We want a telescopic spinning rod for anglers who travel by bus, by bike or with a small car. It's a cheap, mass-market rod, about 50,000 a year. Open, it's a 3.6 m rod; closed, it should be no longer than 950 mm. I'd like it at 400 g or less without the reel, because people hold it all day. It has to cast lures and weights up to 80 g, and hold a fish that pulls 30 N on the line without breaking.

Customers bring their own medium spinning reel. The reel's foot is 60 to 75 mm long and 12 to 16 mm wide, hollow underneath, with ends 1.4 to 2 mm thick. It must clamp by hand, with no tools, and stay put. The line comes off the spool in wide coils and has to run out smoothly. The first guide also sees up to 30 N away from the rod and 6 N of drag along it.

It will live in rain, mud and grit. Opening it shouldn't take more than a firm pull, say 40 N, and it mustn't collapse or twist in the middle of a cast. The inner sections do get broken, so a repair shop should be able to change one without scrapping the rod.

# The design

**What the rod has to survive**

- Cast: 80 g at about 5 g of acceleration is 0.08 × 9.81 × 5 = 3.9 N. I use 4 N across the tip ring.
- Fish: 30 N at the tip ring.
- First guide: 30 N away from the rod and 6 N along it.
- Opening: a 40 N pull on a tube.

**Reaching 3.6 m from a short bundle**

1. *Seven sections.* Five would reach the length: (3,600 − 950) / 4 = 663 mm a stroke. But a guide glued to its tube can only sit at the mouth, so five sections carry four guides, too far apart to follow the bend. With the same walls and tapers, the butt would also shrink from 23.2 to about 18 mm and be less than half as stiff. Seven sections give six guides. The strokes are 478, 540, 520, 480, 410 and 326 mm, together 2,754 mm. Closed length is 846 mm.

2. *Glass cloth in phenolic resin.* The parts list names only the resin, bakelite, but the cloth is essential: I count on 450 MPa. Walls are 1.2 to 1.4 mm, the least our press mould fills. The tip is solid, 3.55 mm at its root and 2.6 mm at its end. In a cast the root sees 4 N × 341 mm / 4.4 mm³ = 310 MPa, before bending shortens the lever.

**Locking six joints without a latch**

3. *Slim wedges.* A spring button needs a hole and room inside, and the smallest tube has a 3.65 mm bore. Threads would cut into 1.2 mm walls and need six joints screwed up. Instead, each inner section's rear end has a steeper cone, the land, which wedges in a matching seat in the next mouth. Tapers are 3.3 to 6.4 mm a metre on the diameter, a half angle under 0.2 degrees, far below the friction angle. The joint therefore doesn't let go by itself; how much push and twist it bears after a 40 N pull has to be worked out.

4. *The wedge is also the outward stop.* Each land's rear is 0.18 to 0.25 mm wider than the mouth. Wear only lets a joint seat further out, about 2 to 3 mm for each 0.01 mm.

5. *Overlaps of 75 mm at the butt down to 28 mm at the tip.* That is 3.7 to 7.7 bore diameters, to carry bending as a couple. Ahead of the land each section steps down 0.05 mm a side, so paint clears the mouth.

6. *A steel sleeve round each mouth.* It resists the wedge's spreading force. Its lip stands 0.5 mm back from the bore and doesn't rub the next tube.

**Taming the line**

7. *Six rings, sizes 25 to 8.* Bores fall from 14.5 to 3.5 mm to gather the coils. The first ring stands 38 mm off the axis. Alumina resists the running line, and standard sizes can be bought.

8. *Two-armed frames from 1.0 and 1.2 mm stainless strip.* The line rubs the first ring on its outer side, and 6 N × 36 mm over two arms of 2.5 × 1.2 mm (1.2 mm³ together) gives 180 MPa. Quarter-hard 304 has 515 MPa. The feet are laser welded, so the arms keep their temper. They also land on the sleeve behind and stop the closing rod.

9. *A wire brace at the tip.* Without it, 30 N × 5.1 mm on the 3 × 1 mm neck gives about 306 MPa, more than brazed, softened 304 takes.

**Holding anyone's reel**

10. *One fixed and one screwed hood.* Push-on rings are cheaper, but they hold by friction alone and must suit toes from 1.4 to 2 mm. Here the pocket roofs fall at 8 degrees, from 3.15 to about 1 mm over the bed, and wedge the toes down. The nut moves 50 mm in all, bringing the hoods' mouths from 77 to 27 mm apart.

11. *A 28 × 2.5 mm thread.* Its lead angle, under 2 degrees, holds itself. A rib on the moving hood runs in a groove and keeps the pockets in line. The nut is acetal, which hardly swells when wet; the seat body is glass-filled nylon.

12. *Foam grips 31.5 mm across, and a screw cap at the butt.* The cap keeps grit out. With it off, water drains and the inner sections can leave backward.

**Making 50,000 a year**

- Tubes: resin-soaked cloth rolled on a tapered mandrel, pressed and cured. The bore must only widen toward the rear, and lands stay bare of paint.
- Tip section: pressed and cured solid.
- Collar, guide sleeves and hoods: deep-drawn stainless, one thickness, with rounded corners.
- Guide frames: stamped and bent in dies.
- Tip barrel: fine stainless tube, pressed flat in front. Brace: wire with one bend.
- Seat body and butt sleeve: moulded in split tools, with drafted cores.
- Nut and cap: moulded on threaded cores and stripped off, so threads are only 0.65 mm deep.
- Grips: shaped foam. Bumper: die-cut EPDM sheet.
- Bought: the six alumina rings.

**Assembly, where nesting sets the order**

1. Weld the frames to their sleeves and braze the tip guide. Glue in the rings after the heat.
2. Put the sliding hood and nut on the seat from behind. Roll the hood's rim over the nut's flange and flare its pocket. Glue on the fixed hood.
3. Glue the butt sleeve, rear grip, seat, foregrip and collar to the butt tube.
4. Feed the other six sections in from behind, largest first, and try every joint.
5. Fit the bumper and screw on the cap.
6. Glue on the guides, largest first. They can't pass through the tubes, so they come last.

**Check against the brief**

Two changes named below, the thinner tubes and the first guide's stronger arms, aren't yet in the design described above, nor in the model that follows, and the rod can't be released without them.

- 3.6 m open: met at nominal size, 3,600 mm. The spread in production is to be tested.
- 950 mm closed: met, 846 mm.
- 400 g: **missed**. The sections hold about 207 cm³; at 1.8 to 1.9 g/cm³ that is 370 to 390 g before handle and guides. I expect 460 to 490 g. The 390 g in the specification is an aim; reaching it needs thinner walls than our press mould fills. So the tubes must be cured under wound shrink tape instead, with walls thin enough to save 490 − 390 = 100 g. Those walls, and the strength and joints they leave, have to be worked out; the rod may get softer, and the tape's ridges must be ground off.
- 80 g cast: the tip's root bears a single cast by calculation, 310 against 450 MPa. Years of casting aren't shown: the cloth's fatigue strength has to be measured. The joints are to be tested. Plain resin without cloth would break.
- 30 N fish: to be tested. The rod must bend away to shorten the lever; I estimate about 170 MPa once it has.
- First guide: 6 N along the rod gives 180 MPa, well under the hard strip's yield but close to the 205 MPa or so of 304 softened by a weld, so the welds must end short of the bend. The 30 N outward pull on the welded feet, alone and together with the drag, is to be tested.
- Reel feet: sizes met. A 75 mm foot goes in with the hoods open, and a 60 mm foot clamps within the travel; the bed takes 17 mm of width, and the roofs suit toes from 1.4 to 2 mm. The fluted nut, 33.5 mm across, needs no tools. Whether the clamp stays put is to be tested, as only glue holds the fixed hood against the forward push.
- Smooth line: to be tested with reels.
- Opening at 40 N, no collapse or twist: to be tested. A section not drawn right out turns freely.
- Rain and grit: to be tested. The cap closes the butt, but nothing is sealed.
- Repair: met for the six inner sections (the widest land, 20.45 mm, clears the butt tube's 20.55 mm), after warming off the section's own guide and all those ahead of it. The butt tube is glued into the handle.
- Cheap: not costed; parts, tools and labour have to be priced before release.

Weak spots: the first guide's frame bends for good at about 17 N along the rod, and a careless hand can push harder, so it needs wider or thicker arms. The joints want land and seat within 0.02 mm each. At 0.09 mm I estimate up to three rods in ten would need a section swapped at assembly. The spread the tubes really hold must be measured first.

design.py (build123d, millimetres) builds the pieces and their assembly, and ends with product, the parts list, where each made piece names the folder of its shop programs. Its other words: bodies: what moves as one, the first standing still; joins: how the copies of a body hold; joints: a tree, each at 0 in the pose drawn; holds_by: the pair that keeps a setting, or hand, or load; stops: copies that meet at the end of a range; loops: pins that close a linkage; order: each copy with the way it comes from, and how far; show: about six seconds of the product at work; stands: false if it is held, hung or bolted down; set: formed after fitting; comes_out: pulls right out; carries: the load of its use; yearly: how many are made in a year; spec: the ratings, loads, sizes and flows of such a product.

FILE: design.py
"""Telescopic spinning rod, 3.6 m, 40 to 80 g: seven tapered sections, six guides, a screw reel seat.
Each piece is built along z, toward the tip, with +x toward the guides and the reel."""
from math import atan, cos, degrees, pi, radians, sin, tan

from build123d import *


GLUE, FINE_GLUE = 0.25, 0.1  # room for glue, on the diameter; the fine one at the rings and the tip
DRAFT = tan(radians(0.5))

# Sections, numbered from the butt: slim cones that slide freely and, drawn right out, wedge over their whole overlap.
# They are glass cloth in phenolic resin (30 GPa, 450 MPa), listed under their resin, bakelite
WALL = {1: 1.4, 2: 1.2, 3: 1.2, 4: 1.25, 5: 1.2, 6: 1.2}
TAPER = 0.0014  # on the diameter, from a section's joint to its mouth
BUTT_TAPER, BUTT_CONE_L = 0.0004, 150  # under the handle the butt section is nearly parallel
MOUTH_PLY = 0.1  # an extra turn of cloth inside each mouth forms the seat, with the taper of its land
LAND_RISE = 0.07  # a rear end is built up to one steeper cone, the land: it locks itself and takes up wear
PAINT_ROOM, LAND_EDGE = 0.05, 1  # ahead of its bare land a section steps down, so its paint clears the mouth
WEDGE = 0.005  # land and seat are so tight, on the diameter, at the end of the stroke
BUTT_MOUTH_D, TIP_D = 23.2, 2.6
COLLAR_END = 774
STROKE = {2: 478, 3: 540, 4: 520, 5: 480, 6: 410, 7: 326}  # 846 closed, 3600 open
DRAWN_OUT = {2: STROKE[2], 3: 60, 4: 0, 5: 0, 6: 0, 7: 41}
OVERLAP = {2: 75, 3: 65, 4: 55, 5: 45, 6: 35, 7: 28}  # of a locked joint

# Drawn sleeves over the mouths: the collar (1) and the guides' sleeves; 7 is the tip's barrel, cut from tube
SLEEVE_L = {1: 13, 2: 13, 3: 13, 4: 9, 5: 9, 6: 11, 7: 10}
SLEEVE_T = {1: 0.6, 2: 0.6, 3: 0.6, 4: 0.5, 5: 0.5, 6: 0.5, 7: 0.3}
CORNER = 2  # inside radius of a drawn cup, in thicknesses
LIP_CLEAR = 0.5  # a sleeve's lip stands back so far from the bore, and never touches the next section
BEAD_R, BEAD_H = 4, 1.5  # a bead along the collar, on the reel's side

# Guides. The frames are quarter-hard strip (515 MPa), listed as plain 304
GUIDE_SIZE = {2: 25, 3: 20, 4: 16, 5: 12, 6: 10, 7: 8}
EYE_D = {n: size - 1.5 for n, size in GUIDE_SIZE.items()}  # standard guide rings: size 20 sits in a bore of 18.5
EYE_X = {2: 38, 3: 29, 4: 23, 5: 17.5, 6: 14.5}
FRAME_T = {2: 1.2, 3: 1.2, 4: 1.0, 5: 1.0, 6: 1.0, 7: 1.0}
FRAME_Z = {2: 5, 3: 5, 4: 4, 5: 3.5, 6: 3}
FOOT_ANGLE = {2: 35, 3: 35, 4: 40, 5: 45, 6: 55}  # two narrow feet seat on the sleeve as a V, with gaps under 0.1
ARM_W = {2: 2.5, 3: 2, 4: 1.8, 5: 1.6, 6: 1.5}
RING_BORE = {2: 14.5, 3: 11.5, 4: 8.5, 5: 6, 6: 4.5, 7: 3.5}
RING_W = {2: 4, 3: 3.5, 4: 3.2, 5: 3, 6: 2.6, 7: 2.6}
EYE_RIM, EYE_COLLAR, FOOT_BEND = 1.3, 1.5, 1  # the eye's rim, its drawn collar and the feet's radius, in thicknesses
FLAT_L = 4  # the barrel's front is pressed shut, and the frame's neck is brazed on that flat
NECK_W, NECK_R, NECK_BEND, NECK_DROP = 3, 1.5, 70, 7.3
BRACE_D, BRACE_R, BRACE_L, BRACE_SPREAD, BRACE_SLOPE, BRACE_Z = 1, 1.5, 14.5, 15, 25, 9

CAP_D, CAP_L, CAP_EDGE, BUTT_SLEEVE_D = 30, 15, 2, 26.5
CAP_FLOOR, BUMPER_D, BUMPER_T, BUMPER_SQUEEZE = 2, 24.5, 2, 0.4
BUTT_SLEEVE_BORE, BUTT_SLEEVE_Z = 22, CAP_FLOOR + BUMPER_T - BUMPER_SQUEEZE  # the sections pass through
GRIP_D, GRIP_EDGE, GRIP_NOSE_D, GRIP_NOSE_L, FOREGRIP_NOSE_L = 31.5, 1.5, 27.5, 8, 5
GRIP_BORE = 22.5  # stretched over the butt section
GRIP_Z, SEAT_Z, SEAT_L, FOREGRIP_L = 29, 448, 130, 89
PITCH, THREAD_CREST, THREAD_PLAY = 2.5, 0.7, 0.2  # of seat and cap
THREAD_DEPTH, THREAD_FLANK = 0.65, 0.5  # shallow, to strip off a core that doesn't unscrew

# Reel seat, standard size 24: it takes a medium reel's foot, 60 to 75 long, 12 to 16 wide, with toes 1.4 to 2 thick
SEAT_D, SEAT_THREAD_D, SEAT_THREAD_L = 26.8, 28, 60
BAND_L = 18  # the thread ends in a plain band, which stops the nut and guides the hood's key up to there
SEAT_WAIST_Z, SEAT_WAIST_D = 60, 23.6
BED_R, BED_W, TOE_ROOM = 13.25, 17, 13.5  # the bed of the reel's hollow foot is free of thread
HOOD_T, HOOD_BORE, HOOD_L = 0.5, 28.6, 17
HOOD_HOLE, POCKET_R, POCKET_X = 24, 12.5, 3.9  # the pockets' mouths stand 3 over the bed
POCKET_SLOPE, POCKET_L = 8, 15.3  # their roofs fall to 1 over the bed, and wedge the toes down on it
KEY_R, KEY_X, KEY_L, KEY_PLAY = 2.5, -15.8, 12, 0.15  # a rib in the hood runs in the seat's groove
NUT_D, NUT_NOSE_D, NUT_NOSE_L, NUT_L, NUT_Z = 33.5, 30, 4, 19, 2 * PITCH
NUT_THREAD_L = 10  # ahead of its thread the nut is bored out, and passes over the band
FLUTES, FLUTE_R, FLUTE_DEPTH, FLUTE_L = 12, 2, 0.5, 14
FLANGE_D, FLANGE_L, GROOVE_D, GROOVE_W = 32.6, 1.8, 30.8, 1.1  # the nut turns in the hood's rolled rim
SKIRT_BORE, SKIRT_L, STEP_R = 33.2, 2.6, 0.5
LIP_BORE, LIP_BEND = 31.4, 0.3
NUT_TRAVEL = SEAT_THREAD_L - NUT_Z - NUT_THREAD_L

# Worked out: where each mouth lies behind its sleeve's front, and each section's diameter, length and place
SETBACK = {n: (CORNER + 1) * t for n, t in SLEEVE_T.items()} | {7: 0}
STACKED = SLEEVE_L | {7: SLEEVE_L[7] - BRACE_Z + BRACE_D / 2}  # closed, the tip's barrel sinks in as far as its brace
MOUTH_D, MOUTH_BORE = {1: BUTT_MOUTH_D}, {}
FRONT_Z, LENGTH = {1: COLLAR_END}, {1: COLLAR_END - SETBACK[1] - CAP_L}
for n in STROKE:
    reach = STROKE[n] + STACKED[n] + SETBACK[n - 1] - SETBACK[n]
    MOUTH_BORE[n - 1] = MOUTH_D[n - 1] - 2 * (WALL[n - 1] + MOUTH_PLY)
    MOUTH_D[n] = MOUTH_BORE[n - 1] + WEDGE - TAPER * reach
    LENGTH[n] = reach + OVERLAP[n]
    FRONT_Z[n] = FRONT_Z[n - 1] + DRAWN_OUT[n] + STACKED[n]
REAR_D = {n: MOUTH_D[n] + TAPER * LENGTH[n] for n in STROKE}
REAR_D[1] = MOUTH_D[1] + TAPER * BUTT_CONE_L + BUTT_TAPER * (LENGTH[1] - BUTT_CONE_L)
SLEEVE_BORE = {n: round(MOUTH_D[n] + GLUE, 1) for n in MOUTH_BORE} | {7: TIP_D + FINE_GLUE}
LIP_HOLE = {n: round(d + 2 * LIP_CLEAR, 1) for n, d in MOUTH_BORE.items()}
SLEEVE_R = {n: SLEEVE_BORE[n] / 2 + SLEEVE_T[n] for n in SLEEVE_T}
HEEL_R = {n: SLEEVE_R[n] + (FOOT_BEND + 1) * FRAME_T[n] for n in EYE_X}  # where an arm bends into its foot
EYE_R = {n: EYE_D[n] / 2 + EYE_RIM * FRAME_T[n] for n in EYE_D}
FLAT_Z = SLEEVE_L[7] + 2.4 * SLEEVE_R[7]
NECK_AXIS = Axis((NECK_R - SLEEVE_T[7], 0, FLAT_Z + FLAT_L), (0, 1, 0))
TIP_EYE = Pos(NECK_AXIS.position) * Rot(0, NECK_BEND - 90, 0) * Pos(NECK_DROP, 0, NECK_R)
UP = (Align.CENTER, Align.CENTER, Align.MIN)


def revolved(*corners):
    """A round body from its corners: (radius, height) or (radius, height, fillet)."""
    with BuildPart() as body:
        with BuildSketch(Plane.XZ) as section:
            Polygon(*[corner[:2] for corner in corners], align=None)
            for r, z, radius in [corner for corner in corners if len(corner) == 3]:
                fillet(section.vertices().sort_by_distance((r, z, 0))[0], radius)
        revolve(axis=Axis.Z)
    return body.part


def threaded(d, length, draft=0):
    """A right-hand threaded rod; with draft, the core of a nut."""
    with BuildPart() as screw:
        add(revolved((0, 0), (d / 2, 0), (d / 2 + draft * length, length), (0, length)).rotate(Axis.Z, 180))
        for turn in range(-1, int(length / PITCH) + 2):
            add(thread_groove(d / 2 - THREAD_DEPTH, turn * PITCH, draft), mode=Mode.SUBTRACT)
    return screw.part


def thread_groove(root, z, draft):
    """One turn of the groove, from the height z."""
    half, reach = (PITCH - THREAD_CREST) / 2 - THREAD_FLANK, 1.3
    mouth, top = half + reach * THREAD_FLANK, root + reach * THREAD_DEPTH
    corners = (root, z - half), (top, z - mouth), (top, z + mouth), (root, z + half)
    with BuildPart() as groove:
        with BuildSketch(Plane.XZ):
            Polygon(*[(r + draft * h, h) for r, h in corners], align=None)
        path = Edge.make_helix(PITCH, PITCH, root + draft * z, (0, 0, z), angle=degrees(atan(draft)))
        sweep(path=path, is_frenet=True)
    return groove.part


def section_cone(n):
    """From the rear to the mouth. The butt's cone ends at the handle; ahead of its joint the tip tapers faster."""
    rear, mouth, length = REAR_D[n] / 2, MOUTH_D[n] / 2, LENGTH[n]
    if n == 1:
        return [(rear, 0), (mouth + TAPER / 2 * BUTT_CONE_L, length - BUTT_CONE_L), (mouth, length)]
    neck = OVERLAP[n] + LAND_EDGE
    return [(rear - PAINT_ROOM, 0), (rear - PAINT_ROOM - TAPER / 2 * neck, neck),
            (TIP_D / 2 if n == 7 else mouth, length)]


def section_outside(n):
    """The cone, with the land at its rear."""
    if n == 1:
        return section_cone(n)
    return [(REAR_D[n] / 2 + LAND_RISE, 0), ((MOUTH_BORE[n - 1] + WEDGE) / 2, OVERLAP[n]), *section_cone(n)[1:]]


def section_bore(n):
    """From the rear to the mouth: the free bore, and the seat of the next section's land."""
    mouth, seat_l = MOUTH_BORE[n] / 2, OVERLAP[n + 1] * MOUTH_PLY / LAND_RISE
    return [*[(r - WALL[n], z) for r, z in section_cone(n)[:-1]],
            (mouth + MOUTH_PLY + TAPER / 2 * seat_l, LENGTH[n] - seat_l), (mouth, LENGTH[n])]


def make_section(n):
    return revolved(*section_outside(n), *reversed(section_bore(n)))


def make_tip_section():
    return revolved((0, 0), *section_outside(7), (0, LENGTH[7]))


def sleeve_form(n, skin):
    """The drawn cup's inside (skin 0) or outside (skin of one thickness)."""
    r, top, corner = SLEEVE_BORE[n] / 2 + skin, SLEEVE_L[n] - SLEEVE_T[n] + skin, CORNER * SLEEVE_T[n] + skin
    with BuildPart() as form:
        add(revolved((0, 0), (r, 0), (r, top, corner), (0, top)))
        if n == 1:
            with Locations((SLEEVE_BORE[n] / 2 + BEAD_H - BEAD_R, 0, 0)):
                add(revolved((0, 0), (BEAD_R + skin, 0), (BEAD_R + skin, top, corner), (0, top)))
    return form.part


def make_sleeve(n):
    with BuildPart() as sleeve:
        add(sleeve_form(n, SLEEVE_T[n]))
        add(sleeve_form(n, 0), mode=Mode.SUBTRACT)
        Cylinder(LIP_HOLE[n] / 2, SLEEVE_L[n], align=UP, mode=Mode.SUBTRACT)
    return sleeve.part


def frame_plate(n):
    """The eye and its two arms, down to their heels, about the eye's centre."""
    w, axis, out = ARM_W[n], Vector(-EYE_X[n], 0), Vector(1, 0).rotate(Axis.Z, FOOT_ANGLE[n])
    with BuildSketch() as plate:
        with BuildLine():
            FilletPolyline(axis + out * HEEL_R[n], axis + out * (HEEL_R[n] + 0.6 * w), (0, EYE_R[n] - w / 2), radius=w)
        trace(line_width=w)
        mirror(about=Plane.XZ)
        Circle(EYE_R[n])
    return plate.sketch


def eye(n, plate):
    """A plate with the collar that holds the ring."""
    t = FRAME_T[n]
    with BuildPart() as part:
        extrude(plate, t)
        Cylinder((EYE_D[n] + t) / 2, (1 + EYE_COLLAR) * t, align=UP)
        Hole(EYE_D[n] / 2)
    return part.part


def eye_place(n):
    return TIP_EYE if n == 7 else Pos(EYE_X[n], 0, FRAME_Z[n])


def frame_foot(n):
    """It runs back to the sleeve's rear edge, and meets the lip of the sleeve behind when the rod is closed."""
    lap = FRAME_Z[n] - FOOT_BEND * FRAME_T[n]
    with BuildPart() as foot:
        with Locations((SLEEVE_R[n], 0, 0)):
            Box(FRAME_T[n], ARM_W[n], lap, align=(Align.MIN, Align.CENTER, Align.MIN))
        revolve(foot.faces().sort_by(Axis.Z)[-1], Axis((HEEL_R[n], 0, lap), (0, 1, 0)), 90)
    return foot.part


def make_frame(n):
    with BuildPart() as frame:
        add(eye_place(n) * eye(n, frame_plate(n)))
        with Locations(Rot(0, 0, FOOT_ANGLE[n]), Rot(0, 0, -FOOT_ANGLE[n])):
            add(frame_foot(n))
    return frame.part


def make_ring(n):
    inner, outer, half = RING_BORE[n] / 2, (EYE_D[n] - FINE_GLUE) / 2, RING_W[n] / 2
    nose = 0.9 * min(half, outer - inner - 0.5)
    return revolved((inner, -half, nose), (outer, -half, 0.4), (outer, half, 0.4), (inner, half, nose))


def barrel_form(d, flat):
    """Round for the tip's socket, then pressed to a flat of that thickness and the same girth."""
    with BuildPart() as form:
        Cylinder(d / 2, SLEEVE_L[7], align=UP)
        with BuildSketch(Plane.XY.offset(SLEEVE_L[7])):
            Circle(d / 2)
        with BuildSketch(Plane.XY.offset(FLAT_Z)):
            SlotOverall(pi * (d - flat) / 2 + flat, flat, rotation=90)
        loft()
    return form.part


def make_tip_barrel():
    with BuildPart() as barrel:
        add(barrel_form(2 * SLEEVE_R[7], 2 * SLEEVE_T[7]))
        extrude(barrel.faces().sort_by(Axis.Z)[-1], FLAT_L)
        add(barrel_form(SLEEVE_BORE[7], 0.05), mode=Mode.SUBTRACT)
    return barrel.part


def tip_plate():
    with BuildSketch() as plate:
        Rectangle(NECK_DROP, NECK_W, align=(Align.MAX, Align.CENTER))
        Circle(EYE_R[7])
    return plate.sketch


def make_tip_frame():
    with BuildPart() as frame:
        with Locations((-SLEEVE_T[7], 0, FLAT_Z)):
            Box(FRAME_T[7], NECK_W, FLAT_L, align=(Align.MAX, Align.CENTER, Align.MIN))
        revolve(frame.faces().sort_by(Axis.Z)[-1], NECK_AXIS, NECK_BEND)
        add(TIP_EYE * eye(7, tip_plate()))
    return frame.part


def make_tip_brace():
    """A V of wire from the barrel to both sides of the eye."""
    with BuildPart() as brace:
        with BuildLine() as path:
            apex = CenterArc((BRACE_R, 0), BRACE_R, 90 + BRACE_SPREAD, 180 - 2 * BRACE_SPREAD)
            leg = PolarLine(apex @ 0, BRACE_L, BRACE_SPREAD)
            PolarLine(apex @ 1, BRACE_L, -BRACE_SPREAD)
        with BuildSketch(Plane(leg @ 1, z_dir=leg % 1)):
            Circle(BRACE_D / 2)
        sweep(path=path.wire())
    return brace.part


def seat_bore():
    """Two drafted cores meet at the waist."""
    waist, end = SEAT_WAIST_D / 2, SEAT_L - HOOD_T
    return revolved((0, 0), (waist + DRAFT * SEAT_WAIST_Z, 0), (waist, SEAT_WAIST_Z),
                    (waist + DRAFT * (end - SEAT_WAIST_Z), end), (0, end))


def bed_cut(length):
    with BuildPart() as cut:
        Box(SEAT_D, BED_W, length, align=(Align.MIN, Align.CENTER, Align.MIN))
        Cylinder(BED_R, length, align=UP, rotation=(0, 0, 180), mode=Mode.SUBTRACT)
    return cut.part


def make_seat_body():
    end, boss, boss_z = SEAT_L - HOOD_T, (HOOD_BORE - GLUE) / 2, SEAT_L - HOOD_L
    with BuildPart() as seat:
        add(revolved((0, boss_z), (boss, boss_z), (boss, end, (CORNER + 1) * HOOD_T), (0, end)))
        with Locations((POCKET_X, 0, boss_z)):
            Box(SEAT_D, HOOD_BORE, TOE_ROOM, align=(Align.MIN, Align.CENTER, Align.MIN), mode=Mode.SUBTRACT)
        with Locations((0, 0, SEAT_THREAD_L)):
            Cylinder(SEAT_D / 2, boss_z + TOE_ROOM - SEAT_THREAD_L, align=UP)
            Cylinder(SEAT_THREAD_D / 2, BAND_L, align=UP, rotation=(0, 0, 180))
        add(threaded(SEAT_THREAD_D, SEAT_THREAD_L))
        add(bed_cut(boss_z + TOE_ROOM), mode=Mode.SUBTRACT)
        with Locations((KEY_X, 0, 0)):
            Cylinder(KEY_R + KEY_PLAY, NUT_Z + NUT_TRAVEL + NUT_L + HOOD_L + 1, align=UP, mode=Mode.SUBTRACT)
        add(seat_bore(), mode=Mode.SUBTRACT)
    return seat.part


def pocket(skin, mouth_z, inward):
    """The wedge-shaped room for a toe of the reel's foot, from a hood's mouth inward (1 or -1 along z)."""
    with BuildPart() as room:
        with BuildSketch(Plane((POCKET_X, 0, mouth_z))):
            Circle(POCKET_R + skin)
        slope = radians(POCKET_SLOPE)
        extrude(amount=POCKET_L / cos(slope), dir=(-sin(slope), 0, inward * cos(slope)))
    return room.part


def fixed_hood_form(skin):
    r, top = HOOD_BORE / 2 + skin, HOOD_L - HOOD_T + skin
    with BuildPart() as form:
        add(revolved((0, 0), (r, 0), (r, top, CORNER * HOOD_T + skin), (0, top)))
        add(pocket(skin, 0, 1))
    return form.part


def make_fixed_hood():
    with BuildPart() as hood:
        add(fixed_hood_form(HOOD_T))
        add(fixed_hood_form(0), mode=Mode.SUBTRACT)
        Hole(HOOD_HOLE / 2)
    return hood.part


def sliding_hood_form(skin, skirt_l, flared=False):
    """Skirt, step and barrel with its key and, once flared, its pocket; z = 0 is the face that the nut pushes on."""
    skirt, r, key = SKIRT_BORE / 2 + skin, HOOD_BORE / 2 + skin, KEY_R - skin
    top, corner = HOOD_L + HOOD_T + skin, CORNER * HOOD_T + skin
    with BuildPart() as form:
        add(revolved((0, -skirt_l), (skirt, -skirt_l), (skirt, skin, STEP_R + skin),
                     (r, skin, STEP_R + HOOD_T - skin), (r, top, corner), (0, top)))
        if flared:
            add(pocket(skin, HOOD_L, -1))
        with Locations((KEY_X, 0, HOOD_L - KEY_L)):
            add(revolved((0, -key), (key, -key, key - 0.1), (key, HOOD_L), (0, HOOD_L)), mode=Mode.SUBTRACT)
    return form.part


def sliding_hood_shell(skirt_l, flared=False):
    with BuildPart() as shell:
        add(sliding_hood_form(HOOD_T, skirt_l, flared))
        add(sliding_hood_form(0, skirt_l, flared), mode=Mode.SUBTRACT)
        split(bisect_by=Plane.XY.offset(HOOD_L), keep=Keep.BOTTOM)
    return shell.part


def make_sliding_hood():
    r, lip, face = SKIRT_BORE / 2, LIP_BORE / 2, HOOD_T - SKIRT_L
    with BuildPart() as hood:
        add(sliding_hood_shell(SKIRT_L - 1, flared=True))
        add(revolved((lip, -SKIRT_L), (r + HOOD_T, -SKIRT_L, LIP_BEND + HOOD_T), (r + HOOD_T, 1 - SKIRT_L),
                     (r, 1 - SKIRT_L), (r, face, LIP_BEND), (lip, face)))  # the rolled rim
    return hood.part


def make_seat_nut():
    flange_z = NUT_L - FLANGE_L
    body_l, r, way = flange_z - GROOVE_W, NUT_D / 2, SEAT_THREAD_D / 2 + THREAD_PLAY
    with BuildPart() as nut:
        add(revolved((0, 0), (NUT_NOSE_D / 2, 0), (r - 2 * DRAFT * (body_l - NUT_NOSE_L), NUT_NOSE_L, 3), (r, body_l),
                     (GROOVE_D / 2, body_l), (GROOVE_D / 2, flange_z), (FLANGE_D / 2, flange_z),
                     (FLANGE_D / 2, NUT_L, STEP_R), (0, NUT_L)))
        with PolarLocations(r + FLUTE_R - FLUTE_DEPTH, FLUTES):
            Cone(FLUTE_R + 2 * DRAFT * FLUTE_L, FLUTE_R, FLUTE_L, align=UP, mode=Mode.SUBTRACT)
        add(threaded(SEAT_THREAD_D + THREAD_PLAY, NUT_THREAD_L, DRAFT), mode=Mode.SUBTRACT)
        with Locations((0, 0, NUT_THREAD_L)):
            Cone(way, way + 2 * DRAFT * (NUT_L - NUT_THREAD_L), NUT_L - NUT_THREAD_L, align=UP, mode=Mode.SUBTRACT)
    return nut.part


def grip_outline(length, rear_d, rear_l, front_l):
    return [(rear_d / 2, 0), (GRIP_D / 2, rear_l), (GRIP_D / 2, length - front_l), (GRIP_D / 2 - GRIP_EDGE, length)]


REAR_GRIP = grip_outline(SEAT_Z - GRIP_Z, GRIP_NOSE_D, GRIP_NOSE_L, GRIP_EDGE)
FOREGRIP = grip_outline(FOREGRIP_L, GRIP_D - 2 * GRIP_EDGE, GRIP_EDGE, FOREGRIP_NOSE_L)


def make_grip(outline):
    return revolved((GRIP_BORE / 2, 0), *outline, (GRIP_BORE / 2, outline[-1][1]))


def butt_sleeve_bore():
    shoulder, end = CAP_L - BUTT_SLEEVE_Z, GRIP_Z - BUTT_SLEEVE_Z
    way, socket = BUTT_SLEEVE_BORE / 2, (REAR_D[1] + GLUE) / 2
    return revolved((0, 0), (way + DRAFT * shoulder, 0), (way, shoulder), (socket, shoulder),
                    (socket + DRAFT * (end - shoulder), end), (0, end))


def make_butt_sleeve():
    thread_l = CAP_L - BUTT_SLEEVE_Z - 1
    with BuildPart() as sleeve:
        add(threaded(BUTT_SLEEVE_D, thread_l))
        with Locations((0, 0, thread_l)):
            Cylinder(BUTT_SLEEVE_D / 2, GRIP_Z - CAP_L + 1, align=UP, rotation=(0, 0, 180))
        add(butt_sleeve_bore(), mode=Mode.SUBTRACT)
    return sleeve.part


def make_butt_cap():
    r, mouth, thread_end = CAP_D / 2, BUTT_SLEEVE_D / 2 + THREAD_PLAY + 0.1, CAP_L - 1.5
    with BuildPart() as cap:
        add(revolved((0, 0), (r - 2 * DRAFT * CAP_L, 0, CAP_EDGE), (r, CAP_L), (mouth + 0.1, CAP_L),
                     (mouth, thread_end), (0, thread_end)))
        with Locations((0, 0, BUTT_SLEEVE_Z)):
            add(threaded(BUTT_SLEEVE_D + THREAD_PLAY, thread_end - BUTT_SLEEVE_Z, DRAFT), mode=Mode.SUBTRACT)
        with Locations((0, 0, CAP_FLOOR)):
            Cone(BUMPER_D / 2 + 0.2, BUMPER_D / 2 + 0.3, BUTT_SLEEVE_Z - CAP_FLOOR, align=UP, mode=Mode.SUBTRACT)
    return cap.part


def make_bumper():
    with BuildPart() as bumper:
        Cylinder(BUMPER_D / 2, BUMPER_T, align=UP)
    return bumper.part


ROD = Location(Plane((0, 0, SKIRT_BORE / 2 + HOOD_T), x_dir=(0, -1, 0), z_dir=(1, 0, 0)))

def at(z):
    return ROD * Pos(0, 0, z)


def section_at(n):
    return at(FRONT_Z[n] - SETBACK[n] - LENGTH[n])


def guide_at(n):
    return at(FRONT_Z[n] - SLEEVE_L[n])

def ring_at(n):
    return guide_at(n) * eye_place(n) * Pos(0, 0, (1 + EYE_COLLAR) * FRAME_T[n] / 2)


BRACE = Pos(SLEEVE_R[7] + BRACE_D / 2, 0, BRACE_Z) * Rot(0, BRACE_SLOPE - 90, 0)

if __name__ == "__main__":
    assembly = Compound(children=[
        section_at(1) * make_section(1),  # Section 1-1
        section_at(2) * make_section(2),  # Section 2-1
        section_at(3) * make_section(3),  # Section 3-1
        section_at(4) * make_section(4),  # Section 4-1
        section_at(5) * make_section(5),  # Section 5-1
        section_at(6) * make_section(6),  # Section 6-1
        section_at(7) * make_tip_section(),  # Tip section-1
        at(0) * make_butt_cap(),  # Butt cap-1
        at(CAP_FLOOR) * make_bumper(),  # Bumper-1
        at(BUTT_SLEEVE_Z) * make_butt_sleeve(),  # Butt sleeve-1
        at(GRIP_Z) * make_grip(REAR_GRIP),  # Rear grip-1
        at(SEAT_Z) * make_seat_body(),  # Seat body-1
        at(SEAT_Z + NUT_Z) * make_seat_nut(),  # Seat nut-1
        at(SEAT_Z + NUT_Z + NUT_L) * make_sliding_hood(),  # Sliding hood-1
        at(SEAT_Z + SEAT_L - HOOD_L) * make_fixed_hood(),  # Fixed hood-1
        at(SEAT_Z + SEAT_L) * make_grip(FOREGRIP),  # Foregrip-1
        guide_at(1) * make_sleeve(1),  # Collar-1
        guide_at(2) * make_sleeve(2),  # Guide sleeve 25-1
        guide_at(3) * make_sleeve(3),  # Guide sleeve 20-1
        guide_at(4) * make_sleeve(4),  # Guide sleeve 16-1
        guide_at(5) * make_sleeve(5),  # Guide sleeve 12-1
        guide_at(6) * make_sleeve(6),  # Guide sleeve 10-1
        guide_at(2) * make_frame(2),  # Guide frame 25-1
        guide_at(3) * make_frame(3),  # Guide frame 20-1
        guide_at(4) * make_frame(4),  # Guide frame 16-1
        guide_at(5) * make_frame(5),  # Guide frame 12-1
        guide_at(6) * make_frame(6),  # Guide frame 10-1
        guide_at(7) * make_tip_barrel(),  # Tip barrel-1
        guide_at(7) * make_tip_frame(),  # Tip frame-1
        guide_at(7) * BRACE * make_tip_brace(),  # Tip brace-1
        ring_at(2) * make_ring(2),  # Ring 25-1
        ring_at(3) * make_ring(3),  # Ring 20-1
        ring_at(4) * make_ring(4),  # Ring 16-1
        ring_at(5) * make_ring(5),  # Ring 12-1
        ring_at(6) * make_ring(6),  # Ring 10-1
        ring_at(7) * make_ring(7),  # Ring 8-1
    ])

SECTION = {n: f"Section {n}-1" for n in range(1, 7)} | {7: "Tip section-1"}
SLEEVE = {n: f"Guide sleeve {size}-1" for n, size in GUIDE_SIZE.items()} | {1: "Collar-1", 7: "Tip barrel-1"}
FRAME = {n: f"Guide frame {size}-1" for n, size in GUIDE_SIZE.items()} | {7: "Tip frame-1"}
RING = {n: f"Ring {size}-1" for n, size in GUIDE_SIZE.items()}
BODY = {n: f"section {n}" for n in SECTION}
FORWARD, REEL_SIDE = Plane(ROD).z_dir, Plane(ROD).x_dir
TURN = 360 / PITCH  # degrees of the nut for each mm


def made(material, finish, *copies):
    return {copy[:-2]: {"folder": copy[:-2].lower().replace(" ", "_"), "material": material, "finish": finish}
            for copy in copies}


def put(copy, way, travel, **more):
    return {"put": [copy], "from": way, "travel": travel, **more}


def guide_steps(n):
    if n == 7:
        steps = [put(FRAME[7], FORWARD, 10), put("Tip brace-1", REEL_SIDE - FORWARD, 20)]
    else:
        steps = [put(FRAME[n], REEL_SIDE, 10)]
    ring = put(RING[n], Plane(ring_at(n)).z_dir, 15)
    return [{"group": f"guide {n}", "steps": [{"put": [SLEEVE[n]]}, *steps, ring]},
            put(f"@guide {n}", FORWARD, FRONT_Z[7] - FRONT_Z[n] + 20)]


product = {
    "name": "Telescopic spinning rod, 3.6 m",
    "yearly": 50000,
    "stands": False,
    "pieces": {
        **made("bakelite", "#d2560f paint", SECTION[1], SECTION[2]),
        **made("bakelite", "#8f929e paint", *[SECTION[n] for n in range(3, 7)]),
        **made("bakelite", "#c3d23c paint", SECTION[7]),
        **made("stainless steel 304", "stainless steel", *SLEEVE.values(), *FRAME.values(), "Tip brace-1",
               "Fixed hood-1"),
        "Sliding hood": {"folder": "sliding_hood", "material": "stainless steel 304", "finish": "stainless steel",
                         "set": True},
        **made("PA6-GF30", "#323236 plastic", "Seat body-1"),
        **made("acetal (POM)", "#262626 plastic", "Seat nut-1"),
        **made("PA6", "#3a3a32 plastic", "Butt cap-1"),
        **made("ASA", "#3a3a32 plastic", "Butt sleeve-1"),
        **made("foam", "black foam", "Rear grip-1", "Foregrip-1"),
        **made("rubber EPDM", "black rubber", "Bumper-1"),
        **{RING[n][:-2]: {"bought": f"alumina guide ring, size {size}", "material": "ceramic",
                          "finish": "#4a2c22 ceramic"} for n, size in GUIDE_SIZE.items()},
    },
    "bodies": {
        BODY[1]: [SECTION[1]],
        **{BODY[n]: [SECTION[n], SLEEVE[n], FRAME[n], RING[n]] + ["Tip brace-1"] * (n == 7) for n in STROKE},
        "nut": ["Seat nut-1"], "hood": ["Sliding hood-1"], "cap": ["Butt cap-1", "Bumper-1"],
    },
    "joins": [
        *[[copy, SECTION[1], "glue"] for copy in ("Butt sleeve-1", "Rear grip-1", "Seat body-1", "Foregrip-1")],
        ["Fixed hood-1", "Seat body-1", "glue"], ["Bumper-1", "Butt cap-1", "glue"],
        *[[SLEEVE[n], SECTION[n], "glue"] for n in SECTION],  # epoxy; hot melt on the tip
        *[[RING[n], FRAME[n], "glue"] for n in RING],
        *[[FRAME[n], SLEEVE[n], "weld"] for n in EYE_X],  # by laser, along both feet: the arms keep their temper
        [FRAME[7], SLEEVE[7], "solder"],  # silver braze, as at the brace
        ["Tip brace-1", SLEEVE[7], "solder"], ["Tip brace-1", FRAME[7], "solder"],
    ],
    "joints": [  # holds_by: a wedge holds slide and turn only when drawn right out; nested, both are free
        *[{"name": f"joint {n}", "type": "turn-slide", "on": BODY[n - 1], "moves": BODY[n],
           "at": guide_at(n - 1).position, "axis": FORWARD, "range": [-DRAWN_OUT[n], STROKE[n] - DRAWN_OUT[n]],
           "holds_by": [SECTION[n], SECTION[n - 1]]} for n in STROKE],
        {"name": "nut", "type": "screw", "on": BODY[1], "moves": "nut", "at": at(SEAT_Z).position, "axis": FORWARD,
         "pitch": PITCH, "range": [-NUT_Z * TURN, NUT_TRAVEL * TURN]},
        {"name": "hood", "type": "slide", "on": BODY[1], "moves": "hood", "at": at(SEAT_Z).position, "axis": FORWARD,
         "range": [-NUT_Z, NUT_TRAVEL]},
        {"name": "cap", "type": "screw", "on": BODY[1], "moves": "cap", "at": ROD.position, "axis": FORWARD,
         "pitch": PITCH, "range": [-5 * 360, 0], "comes_out": True},
    ],
    "loops": [  # no pin: the nut's flange turns in the hood's rolled rim
        {"between": ["nut", "hood"], "at": at(SEAT_Z + NUT_Z + NUT_L).position, "axis": FORWARD}],
    "stops": [  # outward there is no fixed stop: a land is wider than its mouth, and ends the stroke where it wedges
        *[{"joint": f"joint {n}.slide", "at": -DRAWN_OUT[n],
           "between": ["Tip brace-1" if n == 7 else FRAME[n], SLEEVE[n - 1]]} for n in STROKE],
        {"joint": "nut", "at": -NUT_Z * TURN, "between": ["Seat nut-1", "Rear grip-1"]},
        {"joint": "nut", "at": NUT_TRAVEL * TURN, "between": ["Seat nut-1", "Seat body-1"]},
    ],
    "order": [
        {"put": [SECTION[1]]},
        put("Butt sleeve-1", -FORWARD, 20),
        put("Rear grip-1", FORWARD, COLLAR_END),
        {"group": "seat", "steps": [
            {"put": ["Seat body-1"]},
            put("Sliding hood-1", -FORWARD, 50),
            put("Seat nut-1", -FORWARD, 30, lead=PITCH, at=ROD.position),  # then the hood is rolled and flared
            put("Fixed hood-1", FORWARD, 20)]},
        put("@seat", FORWARD, COLLAR_END - SEAT_Z),
        put("Foregrip-1", FORWARD, COLLAR_END - SEAT_Z),
        put("Collar-1", FORWARD, 20),
        *[put(SECTION[n], -FORWARD, FRONT_Z[n]) for n in STROKE],
        {"group": "cap", "steps": [{"put": ["Butt cap-1"]}, put("Bumper-1", FORWARD, 20)]},
        put("@cap", -FORWARD, CAP_L, lead=PITCH, at=ROD.position),
        *[step for n in STROKE for step in guide_steps(n)],
    ],
    "show": [
        {"move": {"nut": 20 * TURN}, "seconds": 1},
        {"move": {f"joint {n}.slide": -DRAWN_OUT[n] for n in STROKE}, "seconds": 1},
        *[{"move": {f"joint {n}.slide": STROKE[n] - DRAWN_OUT[n]}, "seconds": 0.5} for n in reversed(STROKE)],
        {"move": {"nut": 0, **{f"joint {n}.slide": 0 for n in STROKE}}, "seconds": 1.5},
    ],
    "carries": [{"on": [RING[7]], "newtons": 30, "way": REEL_SIDE}],  # the line, with a fish on
    "spec": {"grams": 390, "loads": [
        {"on": SECTION[2], "newtons": 40, "way": FORWARD},  # the pull on a tube that sets its joint
        {"on": RING[7], "newtons": 4, "way": REEL_SIDE},  # the weight of 80 g in a cast
        {"on": RING[2], "newtons": 30, "way": REEL_SIDE},  # the line on the first guide
        {"on": RING[2], "newtons": 6, "way": FORWARD}]},  # and its drag through the ring
}
